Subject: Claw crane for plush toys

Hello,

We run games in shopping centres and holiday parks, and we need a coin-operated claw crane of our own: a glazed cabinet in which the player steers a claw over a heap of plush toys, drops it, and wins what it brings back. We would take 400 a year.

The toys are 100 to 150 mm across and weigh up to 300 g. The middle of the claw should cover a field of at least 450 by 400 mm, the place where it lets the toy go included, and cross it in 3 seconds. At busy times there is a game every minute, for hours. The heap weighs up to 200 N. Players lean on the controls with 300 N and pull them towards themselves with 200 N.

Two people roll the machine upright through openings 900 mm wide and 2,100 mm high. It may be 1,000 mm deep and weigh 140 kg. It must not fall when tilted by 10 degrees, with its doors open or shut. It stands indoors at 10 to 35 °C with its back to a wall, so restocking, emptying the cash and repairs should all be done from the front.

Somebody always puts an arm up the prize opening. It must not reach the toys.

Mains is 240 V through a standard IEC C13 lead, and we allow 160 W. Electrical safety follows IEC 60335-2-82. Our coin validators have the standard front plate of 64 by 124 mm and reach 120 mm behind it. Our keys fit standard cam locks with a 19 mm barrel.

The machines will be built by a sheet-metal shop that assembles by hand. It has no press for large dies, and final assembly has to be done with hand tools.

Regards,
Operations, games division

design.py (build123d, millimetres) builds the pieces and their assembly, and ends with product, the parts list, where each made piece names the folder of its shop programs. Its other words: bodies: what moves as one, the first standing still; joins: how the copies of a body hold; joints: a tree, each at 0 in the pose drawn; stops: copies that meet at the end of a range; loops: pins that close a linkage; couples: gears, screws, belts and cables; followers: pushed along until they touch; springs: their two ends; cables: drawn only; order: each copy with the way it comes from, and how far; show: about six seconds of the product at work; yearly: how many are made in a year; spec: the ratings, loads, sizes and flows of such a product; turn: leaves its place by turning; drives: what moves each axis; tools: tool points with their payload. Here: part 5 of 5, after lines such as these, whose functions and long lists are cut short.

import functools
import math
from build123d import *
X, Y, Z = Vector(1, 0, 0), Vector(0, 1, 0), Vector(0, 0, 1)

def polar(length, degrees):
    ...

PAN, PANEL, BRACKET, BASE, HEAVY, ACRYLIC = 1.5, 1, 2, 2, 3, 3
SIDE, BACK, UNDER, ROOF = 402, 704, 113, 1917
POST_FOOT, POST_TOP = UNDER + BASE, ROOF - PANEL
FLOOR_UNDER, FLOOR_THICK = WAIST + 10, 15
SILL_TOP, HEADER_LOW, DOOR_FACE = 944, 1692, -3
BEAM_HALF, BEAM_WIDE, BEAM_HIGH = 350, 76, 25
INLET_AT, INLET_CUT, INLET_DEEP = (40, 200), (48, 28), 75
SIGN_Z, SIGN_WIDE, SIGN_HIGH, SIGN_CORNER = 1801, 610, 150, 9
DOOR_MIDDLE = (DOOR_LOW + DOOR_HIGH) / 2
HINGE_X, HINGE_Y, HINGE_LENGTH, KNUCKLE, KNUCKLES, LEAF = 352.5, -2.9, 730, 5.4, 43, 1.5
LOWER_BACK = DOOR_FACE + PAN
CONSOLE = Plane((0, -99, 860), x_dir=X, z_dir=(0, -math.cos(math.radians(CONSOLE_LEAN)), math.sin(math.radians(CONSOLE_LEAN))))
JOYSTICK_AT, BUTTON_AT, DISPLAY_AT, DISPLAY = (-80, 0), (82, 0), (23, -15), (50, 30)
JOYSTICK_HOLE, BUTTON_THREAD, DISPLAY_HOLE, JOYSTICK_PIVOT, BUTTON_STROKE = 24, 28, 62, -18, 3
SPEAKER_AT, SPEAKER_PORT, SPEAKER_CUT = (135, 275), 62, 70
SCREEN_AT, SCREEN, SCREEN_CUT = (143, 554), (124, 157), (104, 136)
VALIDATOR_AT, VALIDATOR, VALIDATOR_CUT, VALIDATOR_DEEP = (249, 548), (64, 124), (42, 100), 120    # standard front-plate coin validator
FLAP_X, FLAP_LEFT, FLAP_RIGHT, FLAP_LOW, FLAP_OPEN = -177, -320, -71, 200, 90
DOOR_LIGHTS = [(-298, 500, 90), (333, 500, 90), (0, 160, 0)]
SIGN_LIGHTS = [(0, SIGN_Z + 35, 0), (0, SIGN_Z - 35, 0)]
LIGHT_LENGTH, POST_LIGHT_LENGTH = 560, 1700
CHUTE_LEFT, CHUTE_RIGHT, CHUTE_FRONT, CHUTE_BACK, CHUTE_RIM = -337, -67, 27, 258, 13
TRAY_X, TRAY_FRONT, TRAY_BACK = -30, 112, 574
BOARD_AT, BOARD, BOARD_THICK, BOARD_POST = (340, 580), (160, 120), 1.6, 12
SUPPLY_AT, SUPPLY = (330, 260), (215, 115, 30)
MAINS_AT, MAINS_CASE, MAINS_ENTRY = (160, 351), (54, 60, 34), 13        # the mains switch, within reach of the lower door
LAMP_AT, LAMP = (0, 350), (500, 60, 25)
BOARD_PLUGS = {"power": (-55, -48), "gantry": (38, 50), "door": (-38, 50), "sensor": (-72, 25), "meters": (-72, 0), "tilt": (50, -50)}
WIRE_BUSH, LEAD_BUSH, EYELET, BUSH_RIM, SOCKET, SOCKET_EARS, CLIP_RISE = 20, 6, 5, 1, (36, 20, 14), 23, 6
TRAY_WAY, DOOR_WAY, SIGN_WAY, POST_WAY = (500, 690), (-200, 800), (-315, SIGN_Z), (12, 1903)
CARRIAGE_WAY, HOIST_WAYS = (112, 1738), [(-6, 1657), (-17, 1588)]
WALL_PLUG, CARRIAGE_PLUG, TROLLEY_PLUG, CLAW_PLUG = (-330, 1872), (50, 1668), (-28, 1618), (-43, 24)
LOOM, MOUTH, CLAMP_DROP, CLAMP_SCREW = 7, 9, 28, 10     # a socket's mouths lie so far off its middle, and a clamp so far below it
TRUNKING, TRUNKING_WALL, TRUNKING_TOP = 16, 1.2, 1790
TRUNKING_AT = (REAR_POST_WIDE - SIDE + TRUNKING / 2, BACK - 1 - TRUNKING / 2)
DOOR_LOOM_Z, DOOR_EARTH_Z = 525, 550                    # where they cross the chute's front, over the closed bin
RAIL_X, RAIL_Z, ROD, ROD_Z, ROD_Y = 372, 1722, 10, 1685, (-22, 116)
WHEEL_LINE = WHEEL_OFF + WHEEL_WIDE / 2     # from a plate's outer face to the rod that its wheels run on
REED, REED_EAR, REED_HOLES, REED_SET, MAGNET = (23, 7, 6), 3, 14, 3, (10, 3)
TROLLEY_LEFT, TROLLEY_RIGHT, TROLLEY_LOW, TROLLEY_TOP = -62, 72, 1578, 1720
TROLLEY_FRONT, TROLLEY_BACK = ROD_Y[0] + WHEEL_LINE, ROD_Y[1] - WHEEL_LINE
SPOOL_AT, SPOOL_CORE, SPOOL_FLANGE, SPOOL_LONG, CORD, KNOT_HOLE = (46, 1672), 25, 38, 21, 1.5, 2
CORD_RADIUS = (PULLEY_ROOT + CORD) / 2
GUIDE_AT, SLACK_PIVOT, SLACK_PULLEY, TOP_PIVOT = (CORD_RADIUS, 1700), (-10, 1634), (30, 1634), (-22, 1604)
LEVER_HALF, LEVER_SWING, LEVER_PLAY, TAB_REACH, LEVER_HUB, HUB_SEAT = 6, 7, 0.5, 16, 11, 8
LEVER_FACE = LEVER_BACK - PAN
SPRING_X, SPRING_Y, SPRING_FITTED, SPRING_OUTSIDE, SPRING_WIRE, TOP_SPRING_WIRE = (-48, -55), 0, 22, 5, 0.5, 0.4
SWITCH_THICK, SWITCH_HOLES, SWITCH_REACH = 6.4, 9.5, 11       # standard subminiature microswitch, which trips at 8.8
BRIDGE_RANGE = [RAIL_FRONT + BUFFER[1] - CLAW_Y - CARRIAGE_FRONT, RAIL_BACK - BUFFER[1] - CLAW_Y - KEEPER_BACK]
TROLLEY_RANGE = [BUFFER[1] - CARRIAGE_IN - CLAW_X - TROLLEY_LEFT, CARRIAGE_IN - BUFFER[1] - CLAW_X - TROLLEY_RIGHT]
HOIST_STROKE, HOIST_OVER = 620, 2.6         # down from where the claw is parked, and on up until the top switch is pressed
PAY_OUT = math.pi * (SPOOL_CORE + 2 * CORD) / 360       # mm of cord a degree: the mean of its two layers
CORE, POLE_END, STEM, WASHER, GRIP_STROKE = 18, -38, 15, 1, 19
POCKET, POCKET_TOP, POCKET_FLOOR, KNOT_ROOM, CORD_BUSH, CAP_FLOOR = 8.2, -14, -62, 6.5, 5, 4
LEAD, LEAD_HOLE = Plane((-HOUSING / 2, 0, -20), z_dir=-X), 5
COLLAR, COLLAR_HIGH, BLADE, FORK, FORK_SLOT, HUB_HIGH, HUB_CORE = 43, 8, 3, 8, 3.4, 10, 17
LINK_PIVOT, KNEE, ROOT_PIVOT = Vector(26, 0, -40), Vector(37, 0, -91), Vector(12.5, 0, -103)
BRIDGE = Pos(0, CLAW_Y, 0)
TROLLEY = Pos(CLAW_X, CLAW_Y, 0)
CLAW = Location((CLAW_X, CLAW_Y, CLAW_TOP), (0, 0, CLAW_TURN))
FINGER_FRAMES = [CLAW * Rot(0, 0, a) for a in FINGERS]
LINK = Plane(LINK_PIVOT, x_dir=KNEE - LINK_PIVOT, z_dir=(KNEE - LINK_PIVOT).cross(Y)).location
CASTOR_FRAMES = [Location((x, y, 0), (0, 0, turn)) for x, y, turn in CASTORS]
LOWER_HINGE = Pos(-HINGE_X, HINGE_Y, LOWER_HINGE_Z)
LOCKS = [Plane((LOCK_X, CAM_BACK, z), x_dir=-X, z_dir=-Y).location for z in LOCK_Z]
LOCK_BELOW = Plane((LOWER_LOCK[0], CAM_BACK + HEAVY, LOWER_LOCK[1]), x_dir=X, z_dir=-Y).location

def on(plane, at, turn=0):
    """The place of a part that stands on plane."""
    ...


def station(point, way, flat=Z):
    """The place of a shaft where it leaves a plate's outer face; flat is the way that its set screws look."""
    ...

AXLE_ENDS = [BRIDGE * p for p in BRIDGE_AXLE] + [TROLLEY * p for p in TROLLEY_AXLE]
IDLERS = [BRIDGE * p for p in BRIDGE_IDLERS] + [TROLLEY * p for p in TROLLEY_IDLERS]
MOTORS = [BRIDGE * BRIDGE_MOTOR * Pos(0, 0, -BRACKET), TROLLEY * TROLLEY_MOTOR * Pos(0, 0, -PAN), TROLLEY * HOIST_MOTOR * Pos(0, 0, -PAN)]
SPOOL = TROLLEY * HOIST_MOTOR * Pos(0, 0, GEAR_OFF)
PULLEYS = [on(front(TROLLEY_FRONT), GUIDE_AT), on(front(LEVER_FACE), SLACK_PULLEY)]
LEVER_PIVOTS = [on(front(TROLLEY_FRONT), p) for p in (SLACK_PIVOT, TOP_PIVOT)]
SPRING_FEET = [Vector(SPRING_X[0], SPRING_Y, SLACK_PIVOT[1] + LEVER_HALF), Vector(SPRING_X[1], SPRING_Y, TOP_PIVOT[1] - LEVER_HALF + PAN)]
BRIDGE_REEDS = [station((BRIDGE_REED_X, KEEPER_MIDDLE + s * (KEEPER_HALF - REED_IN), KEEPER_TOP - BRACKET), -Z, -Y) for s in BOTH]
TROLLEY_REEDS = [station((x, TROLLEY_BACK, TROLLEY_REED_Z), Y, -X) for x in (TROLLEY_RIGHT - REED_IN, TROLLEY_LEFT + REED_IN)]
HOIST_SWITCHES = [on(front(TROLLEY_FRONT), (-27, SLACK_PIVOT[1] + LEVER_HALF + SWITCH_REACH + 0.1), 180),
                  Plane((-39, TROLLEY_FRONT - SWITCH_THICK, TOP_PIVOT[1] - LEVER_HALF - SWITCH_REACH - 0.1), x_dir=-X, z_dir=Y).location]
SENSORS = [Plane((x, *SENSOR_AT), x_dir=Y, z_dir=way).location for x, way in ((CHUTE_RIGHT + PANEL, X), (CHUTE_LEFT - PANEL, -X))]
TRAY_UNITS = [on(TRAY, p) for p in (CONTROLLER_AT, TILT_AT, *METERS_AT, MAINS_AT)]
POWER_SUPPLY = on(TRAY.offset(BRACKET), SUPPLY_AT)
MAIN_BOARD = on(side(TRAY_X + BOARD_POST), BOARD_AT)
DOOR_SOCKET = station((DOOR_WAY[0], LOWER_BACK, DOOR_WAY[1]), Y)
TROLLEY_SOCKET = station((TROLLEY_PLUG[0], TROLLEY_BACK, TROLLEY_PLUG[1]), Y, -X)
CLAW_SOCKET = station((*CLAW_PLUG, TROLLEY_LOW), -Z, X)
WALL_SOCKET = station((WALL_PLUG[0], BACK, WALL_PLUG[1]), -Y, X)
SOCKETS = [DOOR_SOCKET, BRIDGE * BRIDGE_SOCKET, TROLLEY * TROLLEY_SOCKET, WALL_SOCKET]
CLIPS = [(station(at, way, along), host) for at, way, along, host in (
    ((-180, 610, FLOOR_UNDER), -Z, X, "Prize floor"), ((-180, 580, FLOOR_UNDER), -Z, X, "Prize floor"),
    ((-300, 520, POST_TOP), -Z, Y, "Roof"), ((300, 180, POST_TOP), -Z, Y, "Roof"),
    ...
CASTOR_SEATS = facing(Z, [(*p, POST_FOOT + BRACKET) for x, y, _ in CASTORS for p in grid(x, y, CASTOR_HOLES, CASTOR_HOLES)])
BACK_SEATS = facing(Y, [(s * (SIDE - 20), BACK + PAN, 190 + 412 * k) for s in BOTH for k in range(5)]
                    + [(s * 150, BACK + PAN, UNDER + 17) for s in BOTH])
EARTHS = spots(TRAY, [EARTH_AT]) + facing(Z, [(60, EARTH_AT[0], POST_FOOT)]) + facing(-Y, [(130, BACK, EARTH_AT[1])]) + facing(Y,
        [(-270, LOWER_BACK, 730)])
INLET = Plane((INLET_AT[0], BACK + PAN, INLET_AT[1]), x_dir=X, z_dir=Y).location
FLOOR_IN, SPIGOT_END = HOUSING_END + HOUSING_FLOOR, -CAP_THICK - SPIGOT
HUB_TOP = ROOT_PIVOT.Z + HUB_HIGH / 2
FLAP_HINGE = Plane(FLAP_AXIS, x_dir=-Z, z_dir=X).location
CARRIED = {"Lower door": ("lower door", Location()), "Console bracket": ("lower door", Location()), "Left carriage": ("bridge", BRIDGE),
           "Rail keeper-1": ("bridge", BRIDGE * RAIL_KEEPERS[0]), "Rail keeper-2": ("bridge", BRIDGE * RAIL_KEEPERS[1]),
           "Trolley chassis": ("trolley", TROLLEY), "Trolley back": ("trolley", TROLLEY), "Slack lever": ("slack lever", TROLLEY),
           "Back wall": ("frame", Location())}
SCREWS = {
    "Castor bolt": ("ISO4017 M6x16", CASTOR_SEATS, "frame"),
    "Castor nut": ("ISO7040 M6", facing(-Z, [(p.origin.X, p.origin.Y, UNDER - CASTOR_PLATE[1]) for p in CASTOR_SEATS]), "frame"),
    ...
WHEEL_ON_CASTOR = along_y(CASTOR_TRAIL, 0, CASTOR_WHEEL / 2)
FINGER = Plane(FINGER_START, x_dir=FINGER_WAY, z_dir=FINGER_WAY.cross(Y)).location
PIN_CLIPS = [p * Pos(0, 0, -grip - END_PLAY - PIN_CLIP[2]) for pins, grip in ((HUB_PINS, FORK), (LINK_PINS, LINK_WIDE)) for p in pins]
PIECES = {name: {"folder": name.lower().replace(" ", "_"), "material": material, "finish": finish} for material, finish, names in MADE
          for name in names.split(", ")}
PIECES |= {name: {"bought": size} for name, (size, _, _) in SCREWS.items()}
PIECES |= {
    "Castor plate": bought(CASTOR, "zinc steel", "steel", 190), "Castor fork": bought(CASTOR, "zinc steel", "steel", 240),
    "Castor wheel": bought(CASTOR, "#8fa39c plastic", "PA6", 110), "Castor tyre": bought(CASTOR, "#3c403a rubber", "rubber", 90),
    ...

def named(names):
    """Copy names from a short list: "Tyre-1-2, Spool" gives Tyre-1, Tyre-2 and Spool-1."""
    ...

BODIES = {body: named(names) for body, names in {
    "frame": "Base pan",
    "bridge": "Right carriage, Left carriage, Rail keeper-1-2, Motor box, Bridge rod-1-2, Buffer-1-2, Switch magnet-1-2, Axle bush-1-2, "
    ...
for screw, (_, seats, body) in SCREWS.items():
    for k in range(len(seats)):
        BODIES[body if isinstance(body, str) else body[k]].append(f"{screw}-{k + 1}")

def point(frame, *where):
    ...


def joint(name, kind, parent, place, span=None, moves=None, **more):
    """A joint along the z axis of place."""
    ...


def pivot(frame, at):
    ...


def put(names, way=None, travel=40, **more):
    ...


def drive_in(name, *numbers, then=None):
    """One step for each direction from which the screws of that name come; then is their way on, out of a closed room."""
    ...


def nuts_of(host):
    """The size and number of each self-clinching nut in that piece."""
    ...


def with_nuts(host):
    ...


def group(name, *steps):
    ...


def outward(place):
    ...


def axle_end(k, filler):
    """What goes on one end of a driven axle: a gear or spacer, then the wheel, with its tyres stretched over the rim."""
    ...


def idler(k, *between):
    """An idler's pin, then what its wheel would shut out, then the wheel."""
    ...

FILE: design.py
def pinned(pin, clip):
    """A pivot's pin, then its clip from the outside."""
    place = Plane(PIN_CLIPS[clip - 1])
    return [put(pin, place.z_dir, 12), put(f"Pin clip-{clip}", -place.x_dir, 8)]


def finger_steps(k):
    way = Plane(FINGER_FRAMES[k - 1]).x_dir
    return [group(f"finger {k}", put(f"Finger root-{k}"), put(f"Finger-{k}", Plane(FINGER_FRAMES[k - 1] * FINGER).x_dir, 10)),
            put(f"@finger {k}", way, 20), *pinned(f"Hub pin-{k}", k), put(f"Claw link-{k}", outward(FINGER_FRAMES[k - 1] * LINK), 20),
            *[step for n in (2 * k - 1, 2 * k) for step in pinned(f"Link pin-{n}", n + 3)]]


UP = CONSOLE.z_dir
CLAW_STEPS = group(
    "claw", put("Coil housing"), put("Stem bush", -Z, 10), put("Seat washer", Z, 70), put("Plunger", Z, 95), put("Claw coil", Z, 65),
    put("Lead boot", outward(CLAW * LEAD.location), 10), put("Return spring", Z, 60),
    group("claw cap", put("Claw cap"), put("Cord bush", -Z), put("Pole washer", -Z, 20), put("Spring sleeve", Z, 10)), put("@claw cap", Z),
    *drive_in("Claw cap screw, thread lock"),
    put("Link collar", -Z, 70), put("Lower collar", -Z), *drive_in("Collar set screw, thread lock"), put("Finger hub", -Z, 10),
    *drive_in("Hub screw, thread lock"), *[step for k in (1, 2, 3) for step in finger_steps(k)])
TROLLEY_STEPS = group(
    "trolley", *with_nuts("Trolley chassis"), *drive_in("Lever pin"), *drive_in("Cord guard", 1, 2), put("Axle bush-3, Lead bush-1-2", -Y, 10),
    *idler(3, put("Hoist motor, Hoist motor shaft", Y, 110), *drive_in("Hoist motor screw, thread lock"), put("Spool", -Y, 30),
           *drive_in("Spool set screw, thread lock")),
    group("slack lever", *with_nuts("Slack lever"), *drive_in("Cord guard", 3), put("Lever hub-1", -Y, 10)), put("@slack lever", -Y, 20),
    group("top lever", put("Top lever"), put("Lever hub-2", -Y, 10), put("Cord eyelet", -Z, 10)), put("@top lever", -Y, 20),
    put("Cord pulley-1-2", -Y, 20), put("Pulley bush-1-2-3-4", -Y, 20), *drive_in("Lever screw, thread lock"),
    *drive_in("Pulley screw, thread lock"),
    put("Limit switch-1, Switch leaf-1", -Y, 20), put("Limit switch-2, Switch leaf-2", -Y, 20),
    *drive_in("Hoist switch screw, thread lock"), *drive_in("Switch nut", 5, 6, 7, 8), put("Lever spring, Top spring", -Y, 20),
    put("Claw socket", -Z, 20), *drive_in("Socket screw, thread lock", 9, 10),
    group("trolley back", *with_nuts("Trolley back"), put("Axle bush-4", Y, 10), put("Gearmotor-2, Gearmotor shaft-2", -Y),
          *drive_in("Trolley motor screw, thread lock"), *idler(4), put("Reed switch-3-4", Y, 20),
          *drive_in("End switch screw, thread lock"), *drive_in("Switch nut", 1, 2, 3, 4), put("Loom socket-3, Loom clamp-3", Y, 10),
          *drive_in("Socket screw, thread lock", 5, 6), *drive_in("Clamp screw, thread lock", 3)),
    put("@trolley back", Y, 90), *drive_in("Trolley screw, thread lock"), put("Trolley axle", -Y, 130), put("Spur gear-4", Y, 30),
    *axle_end(3, "Axle spacer-2"), *axle_end(4, "Spur gear-3"), *drive_in("Gear set screw, thread lock", 3, 4),
    put("Trolley keeper-1", -Y), put("Trolley keeper-2", Y), *drive_in("Trolley keeper screw, thread lock"), put("Trolley cover", -Y, 50),
    *drive_in("Trolley cover screw, thread lock"))
GANTRY_STEPS = group(
    "gantry",
    group("left carriage", *with_nuts("Left carriage"), put("Axle bush-2", -X, 10), put("Gearmotor-1, Gearmotor shaft-1", X),
          *drive_in("Bridge motor screw, thread lock"), put("Motor box", -Z, 60), *drive_in("Motor box screw, thread lock"), *idler(2),
          put("Buffer-2, Switch magnet-2, Wire bush-3", X, 10), put("Loom socket-2, Loom clamp-1-2", -X, 10),
          *drive_in("Socket screw, thread lock", 3, 4), *drive_in("Clamp screw, thread lock", 1, 2),
          group("left keeper", *with_nuts("Rail keeper-2"), put("Reed switch-1-2", -Z, 10), *drive_in("Bridge switch screw, thread lock")),
          put("@left keeper", -X, 50), *drive_in("Rail keeper screw, thread lock", 3, 4)),
    put("@left carriage"), put("Bridge rod-1-2", X, 20), *drive_in("Rod screw, thread lock", 3, 4), TROLLEY_STEPS, put("@trolley", X, 690),
    group("right carriage", put("Right carriage"), put("Axle bush-1", X, 10), *idler(1), put("Buffer-1, Switch magnet-1", -X, 10),
          group("right keeper", *with_nuts("Rail keeper-1")), put("@right keeper", X, 50),
          *drive_in("Rail keeper screw, thread lock", 1, 2)),
    put("@right carriage", X, 20), *drive_in("Rod screw, thread lock", 1, 2),
    put("Cross shaft", X, 740), put("Spur gear-2", -X, 30), *axle_end(1, "Axle spacer-1"), *axle_end(2, "Spur gear-1"),
    *drive_in("Gear set screw, thread lock", 1, 2), put("Gantry rail-1-2", Y, 630),
    group("right bearer", put("Right bearer"), put("Buffer-3", Y, 10), put("Buffer-4", -Y, 10)), put("@right bearer", X, 60),
    group("left bearer", put("Left bearer"), put("Buffer-5, Switch magnet-3", Y, 10), put("Buffer-6, Switch magnet-4", -Y, 10)),
    put("@left bearer", -X, 60), *drive_in("Rail screw, thread lock"))
CHUTE_STEPS = group(
    "chute", put("Chute back"), put("Right chute side", X, 20), put("Left chute side", -X, 20), put("Chute floor", path=[-Z * 5, -Y * 430]),
    put("Chute front", -Y, 30), *drive_in("Sensor stud", then=Z * 200), put("Prize sensor-1", X, 12), put("Prize sensor-2", -X, 12),
    *drive_in("Sensor nut"), put("Cable clip-8-9-10-11", -Y, 10))

DOOR_STEPS = group(
    "lower door", put("Lower door"), put("Door stiffener", Y, 30), *with_nuts("Lower door")[1:], *drive_in("Grille standoff"),
    *drive_in("Earth stud", 4), *drive_in("Earth nut", 4),
    put("LED strip-3-4-5", -Y, 10), put("Coin plate", -Y, 10), *drive_in("Coin plate screw"), put("Screen", -Y), *drive_in("Screen screw"),
    put("Coin validator", -Y, 130), *drive_in("Validator bolt"), *drive_in("Validator nut"), put("Lower lock, Lower lock plug", -Y),
    put("Lock nut-3", Y), put("Coin funnel", -Z, 60), *drive_in("Funnel screw"),
    put("Speaker", Y, 10), *drive_in("Speaker screw"), put("Flap hinge leaf, Flap leaf", Y, 10), *drive_in("Flap hinge screw"),
    put("Prize flap", Y, 10), *drive_in("Flap screw"), *drive_in("Flap nut"),
    put("Loom socket-1, Cable clip-6-7", Y, 10), *drive_in("Socket screw, thread lock", 1, 2),
    group("fascia", *with_nuts("Console bracket"), *drive_in("Console stud"), put("Credit display", -UP, 15),
          put("Joystick base, Joystick lever", -UP, 60), *drive_in("Console nut"),
          put("Fascia", path=[UP * 55, -Y * 200]), put("Control plate", UP, 50), *drive_in("Control plate screw"),
          put("Button body, Button cap", UP, 50), put("Button nut", -UP), put("Dust washer", UP, 50), put("Joystick knob", UP, 12),
          put("Fascia bracket-1-2-3-4-5-6-7-8", Y, 20)),
    put("@fascia", -Y, 60), *drive_in("Console bracket screw, thread lock"), *drive_in("Fascia screw"),
    put("Speaker grille", -Y, 80), *drive_in("Grille screw"))
ORDER = [
    put("Base pan"), *drive_in("Earth stud", 2), *drive_in("Earth nut", 2), put("Castor beam-1-2", Z),
    *[put(f"Castor plate-{k}, Castor fork-{k}, Castor wheel-{k}, Castor tyre-{k}", -Z, 20) for k in (1, 2, 3, 4)],
    *[put(f"Castor nut-{k + 1}", X if k % 4 < 2 else -X, 20) for k in range(len(CASTOR_SEATS))], *drive_in("Castor bolt"),
    put("Ballast", Z), *drive_in("Ballast screw, thread lock"),
    put("Right front post, Left front post, Right rear post, Left rear post", Z), *drive_in("Base screw"), put("Post cap-1-2", -Z),
    *drive_in("Cap screw", 1, 2),
    put("Side panel-1-2", Z, 1810), *drive_in("Side panel screw", *range(1, 7), then=-X * 60),
    *drive_in("Side panel screw", *range(7, 13), then=X * 60),
    put("Side rail-1", -X, 60), put("Side rail-2", X, 60), *drive_in("Middle rail screw"),
    put("Cash box guide-1-2-3", Z), *drive_in("Guide screw"), put("Cash box", path=[Z * 40, -Y * 360]),
    put("Lock strike", -X, 80), *drive_in("Strike screw"),
    put("Hinge post leaf-2, Hinge door leaf-2", -Y), *drive_in("Lower hinge screw", then=X * 40), DOOR_STEPS, put("@lower door", -Y, 200),
    *drive_in("Lower leaf screw"), put("Lock cam-3", path=[Y * 30, -Z * 100, Y * 700]), put("Cam washer-3", Y, 4),
    *drive_in("Cam screw, thread lock", 3), put("Sill", Z, 1200), *drive_in("Sill screw"),
    CHUTE_STEPS, put("@chute", path=[Y * 30, Z * 1810]), *drive_in("Chute screw"),
    group("electrics", put("Electrics tray"), *drive_in("Board standoff"), *drive_in("Earth stud", 1), *drive_in("Earth nut", 1),
          put("Main board", X, 10), *drive_in("Board screw"),
          group("supply", put("Supply plate"), put("Power supply", X, 10), *drive_in("Supply screw")), put("@supply", X, 10),
          *drive_in("Supply plate screw"),
          put("LED controller, Tilt switch, Meter-1-2, Mains switch, Wire bush-1, Cable clip-12-13", X, 10),
          *drive_in("Tray unit screw")), put("@electrics", Z, 1850),
    *drive_in("Tray screw", then=X * 60),
    group("floor", put("Prize floor"), put("Cable clip-1-2", -Z, 10)), put("@floor", Z, 1200), *drive_in("Floor screw"),
    *drive_in("Chute hanger screw"), put("Chute guard", Z, 60), *drive_in("Guard screw", then=Z * 230),
    put("Hasp tab", Y, 10), *drive_in("Hasp screw"), put("Trunking", X, 20),
    *[step for k in (1, 2) for step in (group(f"window {k}", put(f"Side glass-{k}"), put(f"Side gasket-{k}", in_place="wound")),
                                        put(f"@window {k}", Z, 1180))],
    put("Hinge post leaf-1, Hinge door leaf-1", -Y), *drive_in("Upper hinge screw"),
    group("glazed door", put("Door glass"), put("Door gasket", in_place="wound"), put("Door rail-1", -Z, 20), put("Door rail-2", Z, 20),
          put("Hinge stile", X, 20), put("Lock stile", -X, 20), *drive_in("Door corner screw"),
          *[put(f"Door lock-{k}, Door lock plug-{k}", -Y) for k in (1, 2)], put("Lock nut-1-2", Y, 10), put("Lock cam-1-2", Y, 10),
          put("Cam washer-1-2", Y, 10), *drive_in("Cam screw, thread lock", 1, 2)), put("@glazed door", Z, 980),
    *drive_in("Door leaf screw"),
    GANTRY_STEPS, put("@gantry", Z, 360), *drive_in("Bearer screw", 1, 2, 3, 4, then=-X * 30),
    *drive_in("Bearer screw", 5, 6, 7, 8, then=X * 30), CLAW_STEPS, put("@claw", path=[-Z * 40, Y * 700]),
    put("Side rail-3-4", Z, 50), *drive_in("Top rail screw"), put("Post LED strip-1", X - Y), put("Post LED strip-2", -X - Y),
    put("Light cover-1-2", Z, 1810),
    group("header", put("Header"), *drive_in("Sign standoff"), put("LED strip-1-2", -Y, 10), put("Wire bush-2", Y, 10)), put("@header", -Y),
    *drive_in("Header screw", then=Y * 20),
    put("Post bush-1", path=[-X * 40, Y * 20]), put("Post bush-2", path=[X * 40, Y * 20]),
    group("roof", put("Roof"), put("Ceiling lamp, Cable clip-3-4-5", -Z, 10), *drive_in("Lamp screw")), put("@roof", Z),
    *drive_in("Roof screw"), *drive_in("Header top screw"), put("Post cap-3-4", Z), *drive_in("Cap screw", 3, 4),
    put("Marquee", -Y), put("Marquee sign", -Y), *drive_in("Sign screw"),
    group("back", *with_nuts("Back wall"), *drive_in("Earth stud", 3), *drive_in("Earth nut", 3), put("Mains inlet", Y, 80),
          *drive_in("Inlet screw"), put("Loom socket-4, Loom clamp-4", -Y, 10), *drive_in("Socket screw, thread lock", 7, 8),
          *drive_in("Clamp screw, thread lock", 4)),
    put("@back", Y, 80), *drive_in("Back wall screw"), put(", ".join(f"Back rivet-{k + 1}" for k in range(len(BACK_SEATS))), Y, 10),
]


def joins(kind, *pairs):
    return [[a, b, kind] for first, second in pairs for a in named(first) for b in named(second)]


def pressed(name, host):
    return [[f"{name}-{k + 1}", f"{host}-1", "press"] for k in range(len(SCREWS[name][1]))]


def laid(body, d, *corners, frame=Location()):
    """The points of a cable that is laid from corner to corner, with bends of 3.5 diameters."""
    corners = [point(frame, c) for c in corners]
    ways = [(b - a).normalized() for a, b in zip(corners, corners[1:])]
    through = [[body, corners[0], ways[0]]]
    for corner, into, out in zip(corners[1:], ways, ways[1:]):
        setback = 3.5 * d * math.tan(math.radians(into.get_angle(out) / 2))
        through += [[body, corner - into * setback, into], [body, corner + out * setback, out]]
    return through + [[body, corners[-1], ways[-1]]]


def cable(d, finish, body, *corners, frame=Location()):
    return {"d": d, "finish": f"{finish} plastic", "through": laid(body, d, *corners, frame=frame)}


def hanging(start, end, *points):
    """A free loop between two points of laid cable; its first half follows the one, the rest the other."""
    points = [Vector(p) for p in (start[1], *points, end[1])]
    ways = [(b - a).normalized() for a, b in zip(points, points[1:])]
    return [[(start if 2 * k < len(points) else end)[0], points[k], (ways[k - 1] + ways[k]).normalized()] for k in range(1, len(ways))]


def looped(d, finish, first, loop, last):
    return {"d": d, "finish": f"{finish} plastic", "through": first + hanging(first[-1], last[0], *loop) + last}


def coiled(body, radius, turns, *spine):
    """A retractile lead, wound about a curve."""
    curve, through = Edge.make_spline([Vector(p) for p in spine]), []
    for k in range(4 * turns + 1):
        centre = Plane(curve @ (k / 4 / turns), x_dir=Y.cross(curve % (k / 4 / turns)), z_dir=curve % (k / 4 / turns))
        through.append([body, centre.from_local_coords(polar(radius, 90 * k)),
                        centre.from_local_coords(polar(1, 90 * k + 90)) - centre.origin])
    return through


def wrapped(centre, radius, start, end, y=(0, 0)):
    """The cord round a wheel of the hoist, from one angle to another; y is where it starts and ends along the wheel."""
    steps, hand = math.ceil(abs(end - start) / 90), math.copysign(90, end - start)
    rim = [(polar(radius, a), polar(1, a + hand), y[0] + (y[1] - y[0]) * k / steps) for k in range(steps + 1)
           for a in [start + (end - start) * k / steps]]
    return [["trolley", point(TROLLEY, centre[0] + p.X, at, centre[1] + p.Y), Vector(way.X, 0, way.Y)] for p, way, at in rim]


def plugged(place, x, y, z, lead):
    """The end of a cable in a socket that opens along z of place, and a corner over it."""
    return point(place, x, y, z), point(place, x, y, z + lead)


def on_board(name, lead, along=0):
    return plugged(MAIN_BOARD, BOARD_PLUGS[name][0] + along, BOARD_PLUGS[name][1], BOARD_THICK + 6, lead)


def on_supply(pole, lead):
    return plugged(POWER_SUPPLY, SUPPLY[0] / 2 - 9, 14 * pole - 35, SUPPLY[2] - 12, lead)


def into_switch(hand, start):
    """Along the electrics tray and into the rear end of the mains switch."""
    return [(TRAY_X + PANEL + CLIP_RISE, y, MAINS_AT[1] + hand * MAINS_ENTRY) for y in (start, MAINS_AT[0] + MAINS_CASE[0] / 2)]


def in_socket(place, hand, lead):
    return [point(place, hand * MOUTH, 5 - SOCKET[1] / 2 - y, CLIP_RISE) for y in (0, lead)]


def via_tray(y, z, *xs):
    return [(x, TRAY_WAY[0] + y, TRAY_WAY[1] + z) for x in xs]


def up_the_trunking(x, y, start, end):
    """Through the prize floor's notch and up the trunking, so far off its middle."""
    return [(TRUNKING_AT[0] + x, TRUNKING_AT[1] + y, z) for z in (start, end)]


def reed_lead(place, end, run):
    """The lead of a reed switch leaves the end of its case."""
    return [point(place, end * (REED[0] / 2 + x), 0, REED[2] / 2) for x in (0, run)]


def behind(place, k):
    """Wire k of five, from the back of a socket through the plate that carries it."""
    return [point(place, polar(4.5, 72 * k + 18) - Z * depth) for depth in (0, 14 + 4 * k)]


def terminal(switch, k):
    return point(switch, 8 * k, -6.9, SWITCH_THICK / 2)


TWIN = [(0, "black"), (1, "yellow")]
MAINS_FLEX, LIGHT_FLEX, FLEX, FINE, CORE_WIRE, COIL_LEAD = 6, 4, 3, 1.2, 2.6, 2.5      # a flex has two cores or more, a wire one
CEILING, UNDER_FLOOR, OVER_BEAM = POST_TOP - CLIP_RISE, FLOOR_UNDER - CLIP_RISE, POST_FOOT + BEAM_HIGH + 5
LAYERS, TO_SPOOL = [(SPOOL_CORE + k * CORD) / 2 for k in (1, 3)], Vector(SPOOL_AT) - Vector(SLACK_PULLEY)
SPOOL_LEAVES = -math.degrees(math.atan2(TO_SPOOL.X, TO_SPOOL.Y) + math.asin((LAYERS[1] - CORD_RADIUS) / TO_SPOOL.length))
CORD_EXIT = point(TROLLEY, 0, 0, ROD_Z)
CHUTE_WAY, SOCKET_TOP = CHUTE_FRONT - PANEL - CLIP_RISE, SOCKET[1] / 2
EARTH, BASE_EARTH, WALL_EARTH, DOOR_EARTH = (p.offset(7).origin for p in EARTHS)      # ring lugs are not drawn
LIGHT_TOP = (UNDER + ROOF + POST_LIGHT_LENGTH) / 2
LAMP_Z, STRIP_Y, STRIP_END = POST_TOP - LAMP[2] / 2, DOOR_FACE - 2, LIGHT_LENGTH / 2
INTO_POST = [(385, *POST_WAY), (378, 24, LIGHT_TOP + 14), (378, 24, LIGHT_TOP)]
CLAW_LEAD = coiled("claw", 8, 58, (-304, 126, 1546), (-311, 104, 1515), (-314, 100, 1475), (-304, 99, 1451), (-290, 97, 1470),
                   (-284, 94, 1505), (-280, 92, 1530))
# Supply rails
#   240 V, 3.15 A: booted inlet with filter -> live and neutral in one sheath -> fused two-pole switch -> the supply's covered terminals.
#     Earth goes there by the tray's stud.
#     Tray, base, back wall and lower door each have an earth stud and lead; the glazed door carries no wiring.
#   24 V, 8.3 A: power supply -> main board (5 A fuse) and LED controller. The mains switch cuts every drive.
#   12 V, 3 A and 5 V, 1 A: step-down converters on the main board. 12 V, 5 A: LED controller -> ceiling lamp, sign and post lights.
#     The lights' loom branches inside the ceiling lamp's housing
# Gantry loom, 16 cores, those of motors and coil 0.25 mm2: up the trunking to the wall socket, then two plug-in loops to bridge and trolley
#   bridge and trolley motors, 0.6 A each: one H-bridge each, limited to 1 A, at which the tyres slip before a motor stalls
#   hoist motor, 0.7 A and 2 A stalled: H-bridge limited to 1.6 A, and a 0.75 A resettable fuse
#   claw coil, 2 A: 2.5 A fuse, thermal fuse in the winding, MOSFET with flyback diode, pulsed for the three grip stages, through the coiled lead
#   two bridge and two trolley reed switches, slack and top switches: inputs with pull-ups
# Door loom, 14 cores, across the chute's front and twisting beside the hinge: joystick, button, display, validator, screen, speaker, door lights
#   The controls' leads have slack and push-on plugs, which a hand reaches through the door's service opening.
# Own leads: prize light curtain and tilt switch to inputs, coin and prize meters to low-side drivers
CABLES = [
    # Lower end of the hoist: a knot lands on the eyelet after HOIST_STROKE, and the slack behind it trips the slack switch. It isn't drawn
    {"d": CORD, "finish": "white plastic", "through": [
        *wrapped(SPOOL_AT, LAYERS[0], SPOOL_LEAVES + 9 * 360, SPOOL_LEAVES + 4 * 360 + 90, (-3.4, 4)),
        *wrapped(SPOOL_AT, LAYERS[1], SPOOL_LEAVES + 4 * 360, SPOOL_LEAVES, (4, -2)),
        *wrapped(SLACK_PULLEY, CORD_RADIUS, SPOOL_LEAVES, -180, [LEVER_FACE - TROLLEY_FRONT] * 2), *wrapped(GUIDE_AT, CORD_RADIUS, 0, 180),
        ["trolley", CORD_EXIT, -Z], ["claw", point(CLAW, 0, 0, -6), -Z]]},
    # mains and 24 V
    cable(MAINS_FLEX, "black", "frame", *plugged(INLET, 4, 0, -INLET_DEEP, -40), *into_switch(1, 490)),
    cable(MAINS_FLEX, "black", "frame", *into_switch(-1, 465)[::-1], (44, 485, 232), *on_supply(0.5, 53)[::-1]),
    cable(CORE_WIRE, "green", "frame", *plugged(INLET, -7, 0, -INLET_DEEP, -25), EARTH + Y * 30, EARTH + Y * 2),
    cable(CORE_WIRE, "green", "frame", EARTH + Z * 2, EARTH + Z * 30, *on_supply(2, 22)[::-1]),
    cable(CORE_WIRE, "green", "frame", EARTH - Z * 2, EARTH - Z * 50, BASE_EARTH - X * 30, BASE_EARTH - X * 2),
    cable(CORE_WIRE, "green", "frame", EARTH + X * 4, (WALL_EARTH.X, EARTH.Y, EARTH.Z), WALL_EARTH - Y * 4),
    looped(CORE_WIRE, "green", laid("frame", CORE_WIRE, EARTH - Y * 2, EARTH - Y * 40, (25, 470, OVER_BEAM), (25, 85, OVER_BEAM),
                                    (25, 85, DOOR_EARTH_Z), (25, CHUTE_WAY, DOOR_EARTH_Z), (-280, CHUTE_WAY, DOOR_EARTH_Z),
                                    (-280, CHUTE_WAY, DOOR_EARTH_Z + 20)),
           [(-258, 17, 598), (-205, 14, 618), (-198, 12, 650), (-250, 8, 672)],
           laid("lower door", CORE_WIRE, DOOR_EARTH - Z * 30, DOOR_EARTH - Z * 2)),
    *[cable(CORE_WIRE, colour, "frame", *on_supply(4 + k, 35), *on_board("power", 35, 4 * k - 2)[::-1])
      for k, colour in enumerate(("black", "red"))],
    cable(LIGHT_FLEX, "grey", "frame", *on_supply(3, 50), *plugged(TRAY_UNITS[0], 8, 0, 17, 35)[::-1]),
    # gantry
    cable(LOOM, "#dcdcd6", "frame", *on_board("gantry", 45), (35, 610, 630), (35, 610, UNDER_FLOOR), (-225, 610, UNDER_FLOOR),
          (-300, 660, 700), *up_the_trunking(3, 3, 700, TRUNKING_TOP + 8), *in_socket(WALL_SOCKET, -1, 30)[::-1]),
    looped(LOOM, "#dcdcd6", laid("frame", LOOM, *in_socket(WALL_SOCKET, 1, 32)),
           [(-325, 682, 1795), (-340, 618, 1750), (-350, 543, 1674), (-350, 481, 1596), (-350, 411, 1550), (-350, 344, 1529),
            (-349, 270, 1528), (-348, 200, 1560)],
           laid("bridge", LOOM, *in_socket(SOCKETS[1], -1, 48)[::-1])),
    looped(LOOM, "#dcdcd6", laid("bridge", LOOM, *in_socket(SOCKETS[1], 1, 48)),
           [(-352, 168, 1502), (-365, 205, 1447), (-376, 266, 1433), (-376, 317, 1462), (-374, 328, 1503), (-376, 296, 1548),
            (-378, 284, 1600), (-362, 282, 1648),
            (-330, 276, 1650), (-308, 268, 1606), (-300, 260, 1566), (-296, 236, 1545), (-295, 211, 1562)],
           laid("trolley", LOOM, *in_socket(SOCKETS[2], 1, 30)[::-1])),
    cable(FLEX, "black", "bridge", (-349, 63, CARRIAGE_PLUG[1] + SOCKET_TOP), (-349, 63, 1692), (-356, CARRIAGE_WAY[0], 1692), (-356, *CARRIAGE_WAY),
          (-290, *CARRIAGE_WAY), (-290, CARRIAGE_WAY[0], 1805), (-272, 79, 1805), (-272, 79, 1770), frame=BRIDGE),
    *[cable(FLEX, "black", "bridge", *lead, (-350, lead[1].Y, 1690), (-350, lead[1].Y, CARRIAGE_PLUG[1] + SOCKET_TOP), frame=BRIDGE)
      for lead in (reed_lead(BRIDGE_REEDS[0], 1, 14), reed_lead(BRIDGE_REEDS[1], -1, 59))],
    cable(FLEX, "black", "trolley", *behind(TROLLEY_SOCKET, 1), (-10, 40, 1640), (-10, 17.5, 1655), (-10, 17.5, 1672), (-26.5, 17.5, 1672),
          frame=TROLLEY),
    cable(FLEX, "black", "trolley", *behind(TROLLEY_SOCKET, 0), (0, 60, 1596), (0, 29.5, 1596), (18.5, 29.5, 1596), frame=TROLLEY),
    cable(FLEX, "black", "trolley", *behind(TROLLEY_SOCKET, 4), (*CLAW_PLUG, 1598), (*CLAW_PLUG, TROLLEY_LOW), frame=TROLLEY),
    *[cable(FINE, colour, "trolley", *[p + X * dx for p in (*behind(TROLLEY_SOCKET, 2 + n), Vector(x, 24, z), Vector(x, -2 - 1.5 * k, z))],
            end - Y * (7.8 + 1.5 * k), end, frame=TROLLEY)
      for n, ((x, z), switch) in enumerate(zip(HOIST_WAYS, HOIST_SWITCHES)) for k, colour in TWIN
      for dx, end in [(1.4 * k - 0.7, terminal(switch, k - 1))]],
    *[cable(FLEX, "black", "trolley", *lead, (lead[1].X, lead[1].Y, TROLLEY_PLUG[1] + SOCKET_TOP), frame=TROLLEY)
      for lead in (reed_lead(TROLLEY_REEDS[0], 1, 60), reed_lead(TROLLEY_REEDS[1], -1, 12))],
    {"d": COIL_LEAD, "finish": "black rubber", "through": [
        ["trolley", point(TROLLEY * CLAW_SOCKET, 0, 0, 4), -Z], ["claw", point(TROLLEY * CLAW_SOCKET, 0, 0, 16), -Z], *CLAW_LEAD,
        ["claw", point(CLAW * LEAD.location, 0, 0, -2.2), -outward(CLAW * LEAD.location)]]},
    # lower door
    looped(LOOM, "black", laid("frame", LOOM, *on_board("door", 45), (35, 95, 630), (35, 95, DOOR_LOOM_Z), (35, CHUTE_WAY, DOOR_LOOM_Z),
                               (-322, CHUTE_WAY, DOOR_LOOM_Z), (-322, CHUTE_WAY, DOOR_LOOM_Z + 30)),
           [(-305, 18, 600), (-284, 15, 640), (-318, 12, 690), (-312, 8, 728)],
           laid("lower door", LOOM, (-305, LOWER_BACK + CLIP_RISE, 760), (-305, LOWER_BACK + CLIP_RISE, DOOR_WAY[1] + MOUTH),
                in_socket(DOOR_SOCKET, 1, 0)[0])),
    *[cable(FLEX, "black", "lower door", *behind(DOOR_SOCKET, k), (-165, -14 - 8 * k, 740 + 8 * k),
            *[(along, -14 - 8 * k, 775 + 4 * k) for along in (-125, at[0] - 20)],
            *plugged(on(CONSOLE, at), x, y, z, -20)[::-1])
      for k, at, x, y, z in ((2, JOYSTICK_AT, 0, -21, -38.4), (0, BUTTON_AT, 0, 0, -42), (1, DISPLAY_AT, 0, 0, -12.4))],
    *[cable(LIGHT_FLEX, "white", "lower door", *behind(DOOR_SOCKET, k), (x, STRIP_Y - 4, z + STRIP_END + 18), (x, STRIP_Y, z + STRIP_END))
      for k, (x, z, _) in zip((3, 4), DOOR_LIGHTS)],
    cable(LIGHT_FLEX, "white", "lower door", (DOOR_LIGHTS[0][0], STRIP_Y, DOOR_LIGHTS[0][1] - STRIP_END),
          (DOOR_LIGHTS[0][0], STRIP_Y, DOOR_LIGHTS[2][1]), (-STRIP_END, STRIP_Y, DOOR_LIGHTS[2][1])),
    *[cable(FLEX, "black", "lower door", (DOOR_WAY[0] + SOCKET_TOP, 7, DOOR_WAY[1] + z), (DOOR_WAY[0] + 32 + z, 7, DOOR_WAY[1] + z),
            (DOOR_WAY[0] + 32 + z, 7, 720 + z), (x, 7, 720 + z), *way)
      for z, x, way in (
        (10, VALIDATOR_AT[0], [(VALIDATOR_AT[0], 7, 680), (VALIDATOR_AT[0], 70, 640),
                               (VALIDATOR_AT[0], 70, VALIDATOR_AT[1] + VALIDATOR_CUT[1] / 2 - 1)]),
        (0, SCREEN_AT[0] - 20, [(SCREEN_AT[0] - 20, 7, SCREEN_AT[1] + SCREEN_CUT[1] / 2 - 0.5)]),
        (-10, 60, [(60, 7, 330), (80, 28, SPEAKER_AT[1]), (SPEAKER_AT[0] - 26, 28, SPEAKER_AT[1])]))],
    # sensors and meters
    *[cable(FLEX, "black", "frame", *on_board("sensor", 20 + 8 * k, 2 - 4 * k), (12 + 8 * k, 268, 695 - 10 * k),
            *via_tray(1.5, 5 - 10 * k, 12 + 8 * k, -48 - 8 * k), *way, *plugged(place, 0, 0, 9, 18)[::-1])
      for k, (place, way) in enumerate(zip(SENSORS, ([(-39, 230, 600)], [(-80, 375, 685), (-365, 375, 685)])))],
    *[cable(FLEX, "black", "frame", *on_board("meters", 38, 4 * k - 2), *plugged(place, 0, 0, 35, 24)[::-1])
      for k, place in enumerate(TRAY_UNITS[2:4])],
    cable(FLEX, "black", "frame", *on_board("tilt", 25), *plugged(TRAY_UNITS[1], 0, 0, 15, 28)[::-1]),
    # lights
    cable(LIGHT_FLEX, "white", "frame", *plugged(TRAY_UNITS[0], -8, 0, 17, 70), *via_tray(4.5, 0, 58, -62), (-130, 580, UNDER_FLOOR),
          (-215, 580, UNDER_FLOOR), (-300, 630, 712), *up_the_trunking(-4, -4, 712, 1890),
          (-300, 600, CEILING), (-300, LAMP_AT[1] + 60, CEILING), (-300, LAMP_AT[1], LAMP_Z), (-LAMP[0] / 2, LAMP_AT[1], LAMP_Z)),
    cable(LIGHT_FLEX, "white", "frame", (LAMP[0] / 2, LAMP_AT[1], CEILING), (300, LAMP_AT[1], CEILING), (300, 60, CEILING),
          (300, *POST_WAY), *INTO_POST),
    cable(LIGHT_FLEX, "white", "frame", (-222, LAMP_AT[1] - LAMP[1] / 2, CEILING), (-222, 60, CEILING), (-300, *POST_WAY),
          *[(-x, y, z) for x, y, z in INTO_POST]),
    cable(LIGHT_FLEX, "white", "frame", (-218, LAMP_AT[1] - LAMP[1] / 2, CEILING), (-218, 60, CEILING), (SIGN_WAY[0], 20, SIGN_Z + 60),
          (SIGN_WAY[0], 20, SIGN_Z), (SIGN_WAY[0], -16, SIGN_Z),
          (-300, STRIP_Y, SIGN_LIGHTS[0][1]), (-STRIP_END, STRIP_Y, SIGN_LIGHTS[0][1])),
    cable(LIGHT_FLEX, "white", "frame",
          *[(x, STRIP_Y, SIGN_LIGHTS[k][1]) for x, k in ((STRIP_END, 0), (STRIP_END + 20, 0), (STRIP_END + 20, 1), (STRIP_END, 1))]),
]

product = {
    "name": "Plush claw crane arcade machine, gantry robot with a three-finger solenoid gripper",
    "yearly": 400,
    "pieces": PIECES,
    "bodies": BODIES,
    "joins": [
        *[[f"{name}-{k}", named(host)[0], "press"] for host in CARRIED for name, k in nuts_of(host)],
        *joins("press", ("Earth stud-1", "Electrics tray"), ("Earth stud-2", "Base pan"), ("Earth stud-3", "Back wall"),
               ("Earth stud-4", "Lower door")),
        *pressed("Sign standoff", "Header"), *pressed("Grille standoff", "Lower door"), *pressed("Board standoff", "Electrics tray"),
        *pressed("Lever pin", "Trolley chassis"),
        *pressed("Console stud", "Console bracket"),
        *joins("press", ("Cord guard-1-2", "Trolley chassis"), ("Cord guard-3", "Slack lever"), ("Sensor stud-1-2", "Right chute side"),
               ("Sensor stud-3-4", "Left chute side")),
        *joins("press", ("Axle bush-1", "Right carriage"), ("Axle bush-2", "Left carriage"), ("Axle bush-3", "Trolley chassis"),
               ("Axle bush-4", "Trolley back"), ("Cord bush", "Claw cap, Spring sleeve"), ("Lever hub-1", "Slack lever"),
               ("Lever hub-2", "Top lever"), ("Stem bush", "Coil housing")),
        *joins("snap", ("Wire bush-1", "Electrics tray"), ("Wire bush-2", "Header"), ("Wire bush-3", "Left carriage"),
               ("Post bush-1", "Right front post"), ("Post bush-2", "Left front post"), ("Lead bush-1-2", "Trolley chassis")),
        # strips, clips, trunking and buffers stick by their own tape; eyelet, boot, magnets, the fascia's brackets and the claw's washers are glued
        *joins("glue", ("Lead boot, Seat washer", "Coil housing"), ("Pole washer", "Claw cap"), ("LED strip-1-2", "Header"),
               ("LED strip-3-4-5", "Lower door"), ("Post LED strip-1", "Right front post"), ("Post LED strip-2", "Left front post"),
               ("Cord eyelet", "Top lever"), ("Buffer-1, Switch magnet-1", "Right carriage"), ("Buffer-2, Switch magnet-2", "Left carriage"),
               ("Buffer-3-4", "Right bearer"), ("Buffer-5-6, Switch magnet-3-4", "Left bearer"), ("Trunking", "Left rear post"),
               ("Fascia bracket-1-2-3-4-5-6-7-8", "Fascia"), *[(f"Cable clip-{k}", host) for k, (_, host) in enumerate(CLIPS, 1)]),
        *joins("glue", ("Dust washer", "Control plate")),
        *joins("weld", *[(f"Finger-{k}", f"Finger root-{k}") for k in (1, 2, 3)]),      # TIG
        *joins("weld", ("Door stiffener", "Lower door")),       # MIG stitches along both sides
        *joins("weld", ("Right chute side, Left chute side", "Chute back, Chute front, Chute floor")),      # spots, 50 apart
        *joins("rests", ("Cash box, Light cover-1-2", "Base pan")),       # the covers stand behind the posts' lips, free to grow upward
    ],

    "joints": [
        joint("bridge", "slide", "frame", BRIDGE * station((0, 0, RAIL_Z), Y), BRIDGE_RANGE),
        joint("trolley", "slide", "bridge", TROLLEY * station((0, sum(ROD_Y) / 2, ROD_Z), X), TROLLEY_RANGE),
        joint("hoist", "hinge", "trolley", SPOOL, [-HOIST_STROKE / PAY_OUT, HOIST_OVER / PAY_OUT], "spool",
              holds_by=["Hoist motor-1", "Hoist motor shaft-1"]),
        # the claw also swings and twists
        joint("cord", "cord", "trolley", Plane(CORD_EXIT, z_dir=-Z).location, [-HOIST_OVER, HOIST_STROKE], "claw"),
        joint("grip", "slide", "claw", CLAW * Pos(0, 0, FLOOR_IN), [0, GRIP_STROKE], "plunger"),
        *[joint(f"finger {k}", "hinge", "plunger", pivot(frame, ROOT_PIVOT)) for k, frame in enumerate(FINGER_FRAMES, 1)],
        *[joint(f"link {k}", "hinge", "claw", pivot(frame, LINK_PIVOT)) for k, frame in enumerate(FINGER_FRAMES, 1)],
        joint("bridge axle", "hinge", "bridge", AXLE_ENDS[1]), joint("bridge motor", "hinge", "bridge", MOTORS[0]),
        joint("trolley axle", "hinge", "trolley", AXLE_ENDS[3]), joint("trolley motor", "hinge", "trolley", MOTORS[1]),
        *[joint(f"idler {k}", "hinge", "bridge" if k < 3 else "trolley", place * Pos(0, 0, WHEEL_LINE))
          for k, place in enumerate(IDLERS, 1)],
        joint("slack lever", "hinge", "trolley", TROLLEY * LEVER_PIVOTS[0], [-LEVER_SWING, 0], holds_by="load"),
        joint("top lever", "hinge", "trolley", TROLLEY * LEVER_PIVOTS[1], [0, LEVER_SWING]),
        joint("guide pulley", "hinge", "trolley", TROLLEY * PULLEYS[0]),
        joint("slack pulley", "hinge", "slack lever", TROLLEY * PULLEYS[1]),
        joint("glazed door", "hinge", "frame", Pos(HINGE_X, HINGE_Y, DOOR_MIDDLE), [0, 180], after={"door lock 1": 90, "door lock 2": 90}),
        *[joint(f"door lock {k}", "hinge", "glazed door", place, [0, 90]) for k, place in enumerate(LOCKS, 1)],
        joint("lower door", "hinge", "frame", LOWER_HINGE, [-90, 0], after={"lower lock": -90}),
        joint("lower lock", "hinge", "lower door", LOCK_BELOW, [-90, 0]),
        joint("flap", "hinge", "lower door", FLAP_HINGE, [0, FLAP_OPEN], holds_by="hand"),
        # joystick and button keep no setting: their own springs bring them back
        joint("joystick", "ball", "lower door", on(CONSOLE, JOYSTICK_AT) * Pos(0, 0, JOYSTICK_PIVOT),
              {"tilt": [-7, 7], "lean": [-7, 7], "turn": [-180, 180]}, holds_by=["Joystick base-1", "Joystick lever-1"]),
        joint("button", "slide", "lower door", on(CONSOLE, BUTTON_AT), [-BUTTON_STROKE, 0], holds_by=["Button body-1", "Button cap-1"]),
        *[joint(f"castor fork {k}", "hinge", "frame", frame * Pos(0, 0, UNDER - 13)) for k, frame in enumerate(CASTOR_FRAMES, 1)],
        *[joint(f"castor wheel {k}", "hinge", f"castor fork {k}", frame * WHEEL_ON_CASTOR) for k, frame in enumerate(CASTOR_FRAMES, 1)],
    ],
    "stops": [{"joint": name, "at": at, "between": named(pair)} for name, at, pair in (
        ("bridge", BRIDGE_RANGE[0], "Rail keeper-1, Buffer-3"), ("bridge", BRIDGE_RANGE[1], "Rail keeper-1, Buffer-4"),
        ("trolley", TROLLEY_RANGE[0], "Trolley chassis, Buffer-2"), ("trolley", TROLLEY_RANGE[1], "Trolley chassis, Buffer-1"),
        ("grip", 0, "Plunger, Seat washer"), ("grip", GRIP_STROKE, "Plunger, Pole washer"),
        ("slack lever", 0, "Slack lever, Lever pin-3"), ("slack lever", -LEVER_SWING, "Slack lever, Lever pin-4"),
        ("top lever", 0, "Top lever, Lever pin-5"), ("top lever", LEVER_SWING, "Top lever, Lever pin-6"),
        ("glazed door", 0, "Lock stile, Left front post"), ("lower door", 0, "Lower door, Right front post"),
        ("flap", 0, "Flap leaf, Lower door"), ("flap", FLAP_OPEN, "Prize flap, Chute back"))],
    "loops": [{"between": [f"link {k}", f"finger {k}"], "at": point(frame, KNEE), "axis": outward(pivot(frame, KNEE))}
              for k, frame in enumerate(FINGER_FRAMES, 1)],
    "couples": [
        {"follows": "bridge axle", "drive": "bridge", "between": ["Tyre-3", "Gantry rail-2"], "friction": True},
        {"follows": "bridge motor", "drive": "bridge axle", "ratio": -1, "between": ["Spur gear-2", "Spur gear-1"]},
        {"follows": "trolley axle", "drive": "trolley", "between": ["Tyre-7", "Bridge rod-2"], "friction": True},
        {"follows": "trolley motor", "drive": "trolley axle", "ratio": -1, "between": ["Spur gear-4", "Spur gear-3"]},
        *[{"follows": f"idler {k}", "drive": drive, "between": [f"Idler wheel-{k}", track], "friction": True}
          for k, (drive, track) in enumerate((("bridge", "Gantry rail-1"), ("bridge", "Gantry rail-2"), ("trolley", "Bridge rod-1"),
                                              ("trolley", "Bridge rod-2")), 1)],
        {"follows": "cord", "drive": "hoist", "ratio": -PAY_OUT, "drum": "Spool-1"},
    ],
    "followers": [{"joint": "top lever", "between": ["Cord eyelet-1", "Spring sleeve-1"], "toward": -1}],
    "springs": [
        {"copy": "Return spring-1", "from": ["plunger", point(CLAW, 0, 0, POCKET_FLOOR)], "to": ["claw", point(CLAW, 0, 0, POCKET_TOP)]},
        *[{"copy": copy, "from": [body, point(TROLLEY, foot)], "to": ["trolley", point(TROLLEY, foot + Z * SPRING_FITTED)]}
          for copy, body, foot in zip(named("Lever spring, Top spring"), ("slack lever", "top lever"), SPRING_FEET)],
    ],
    "drives": [
        # the motors push with 33 N; the tyres slip first, under 37 N of the bridge's weight and 15 N of the trolley's
        {"joint": "bridge", "by": ["Gearmotor-1", "Gearmotor shaft-1"], "rated": 20, "peak": 23, "speed": 200, "brake": False},
        {"joint": "trolley", "by": ["Gearmotor-2", "Gearmotor shaft-2"], "rated": 8, "peak": 9, "speed": 200, "brake": False},
        # the worm locks itself, so claw and prize stay where they are without power; the peak is that of the 1.6 A limit
        {"joint": "hoist", "by": ["Hoist motor-1", "Hoist motor shaft-1"], "rated": 0.4, "peak": 0.9, "speed": 960, "brake": False},
        # the solenoid starts with 17 N and pulls its 20 N and more after the first 2 mm; a prize of 300 g and 150 mm asks 17 N
        {"joint": "grip", "by": ["Claw coil-1", "Plunger-1"], "rated": 20, "peak": 23, "speed": 100, "brake": False},
    ],
    "tools": [{"on": "Finger hub-1", "at": point(CLAW, 0, 0, HUB_TOP - HUB_HIGH), "payload_kg": 0.3}],
    "cables": CABLES,
    "order": ORDER,
    "show": [
        {"move": {"joystick.tilt": 7, "bridge": 300, "trolley": 380}, "seconds": 1.4},
        {"move": {"joystick.tilt": 0, "button": -BUTTON_STROKE}, "seconds": 0.2},
        {"move": {"button": 0, "hoist": -600 / PAY_OUT}, "seconds": 1.4}, {"move": {"grip": GRIP_STROKE}, "seconds": 0.4},
        {"move": {"hoist": 0}, "seconds": 1.4},
        {"move": {"bridge": 0, "trolley": 0}, "seconds": 1.4}, {"move": {"grip": 0}, "seconds": 0.4},
    ],
    # with the castors swung in it tips at 15.0 degrees in play, at 12.4 with one door open, and at 11.1 with both straight out for service
    "spec": {"size": [810, 880, 1920], "grams": 136000, "volts": 240, "watts": 160,
             "loads": [{"on": "Prize floor-1", "newtons": 200, "way": -Z}, {"on": "Console bracket-1", "newtons": 300, "way": -Z},
                       {"on": "Console bracket-1", "newtons": 200, "way": -Y}]},
}
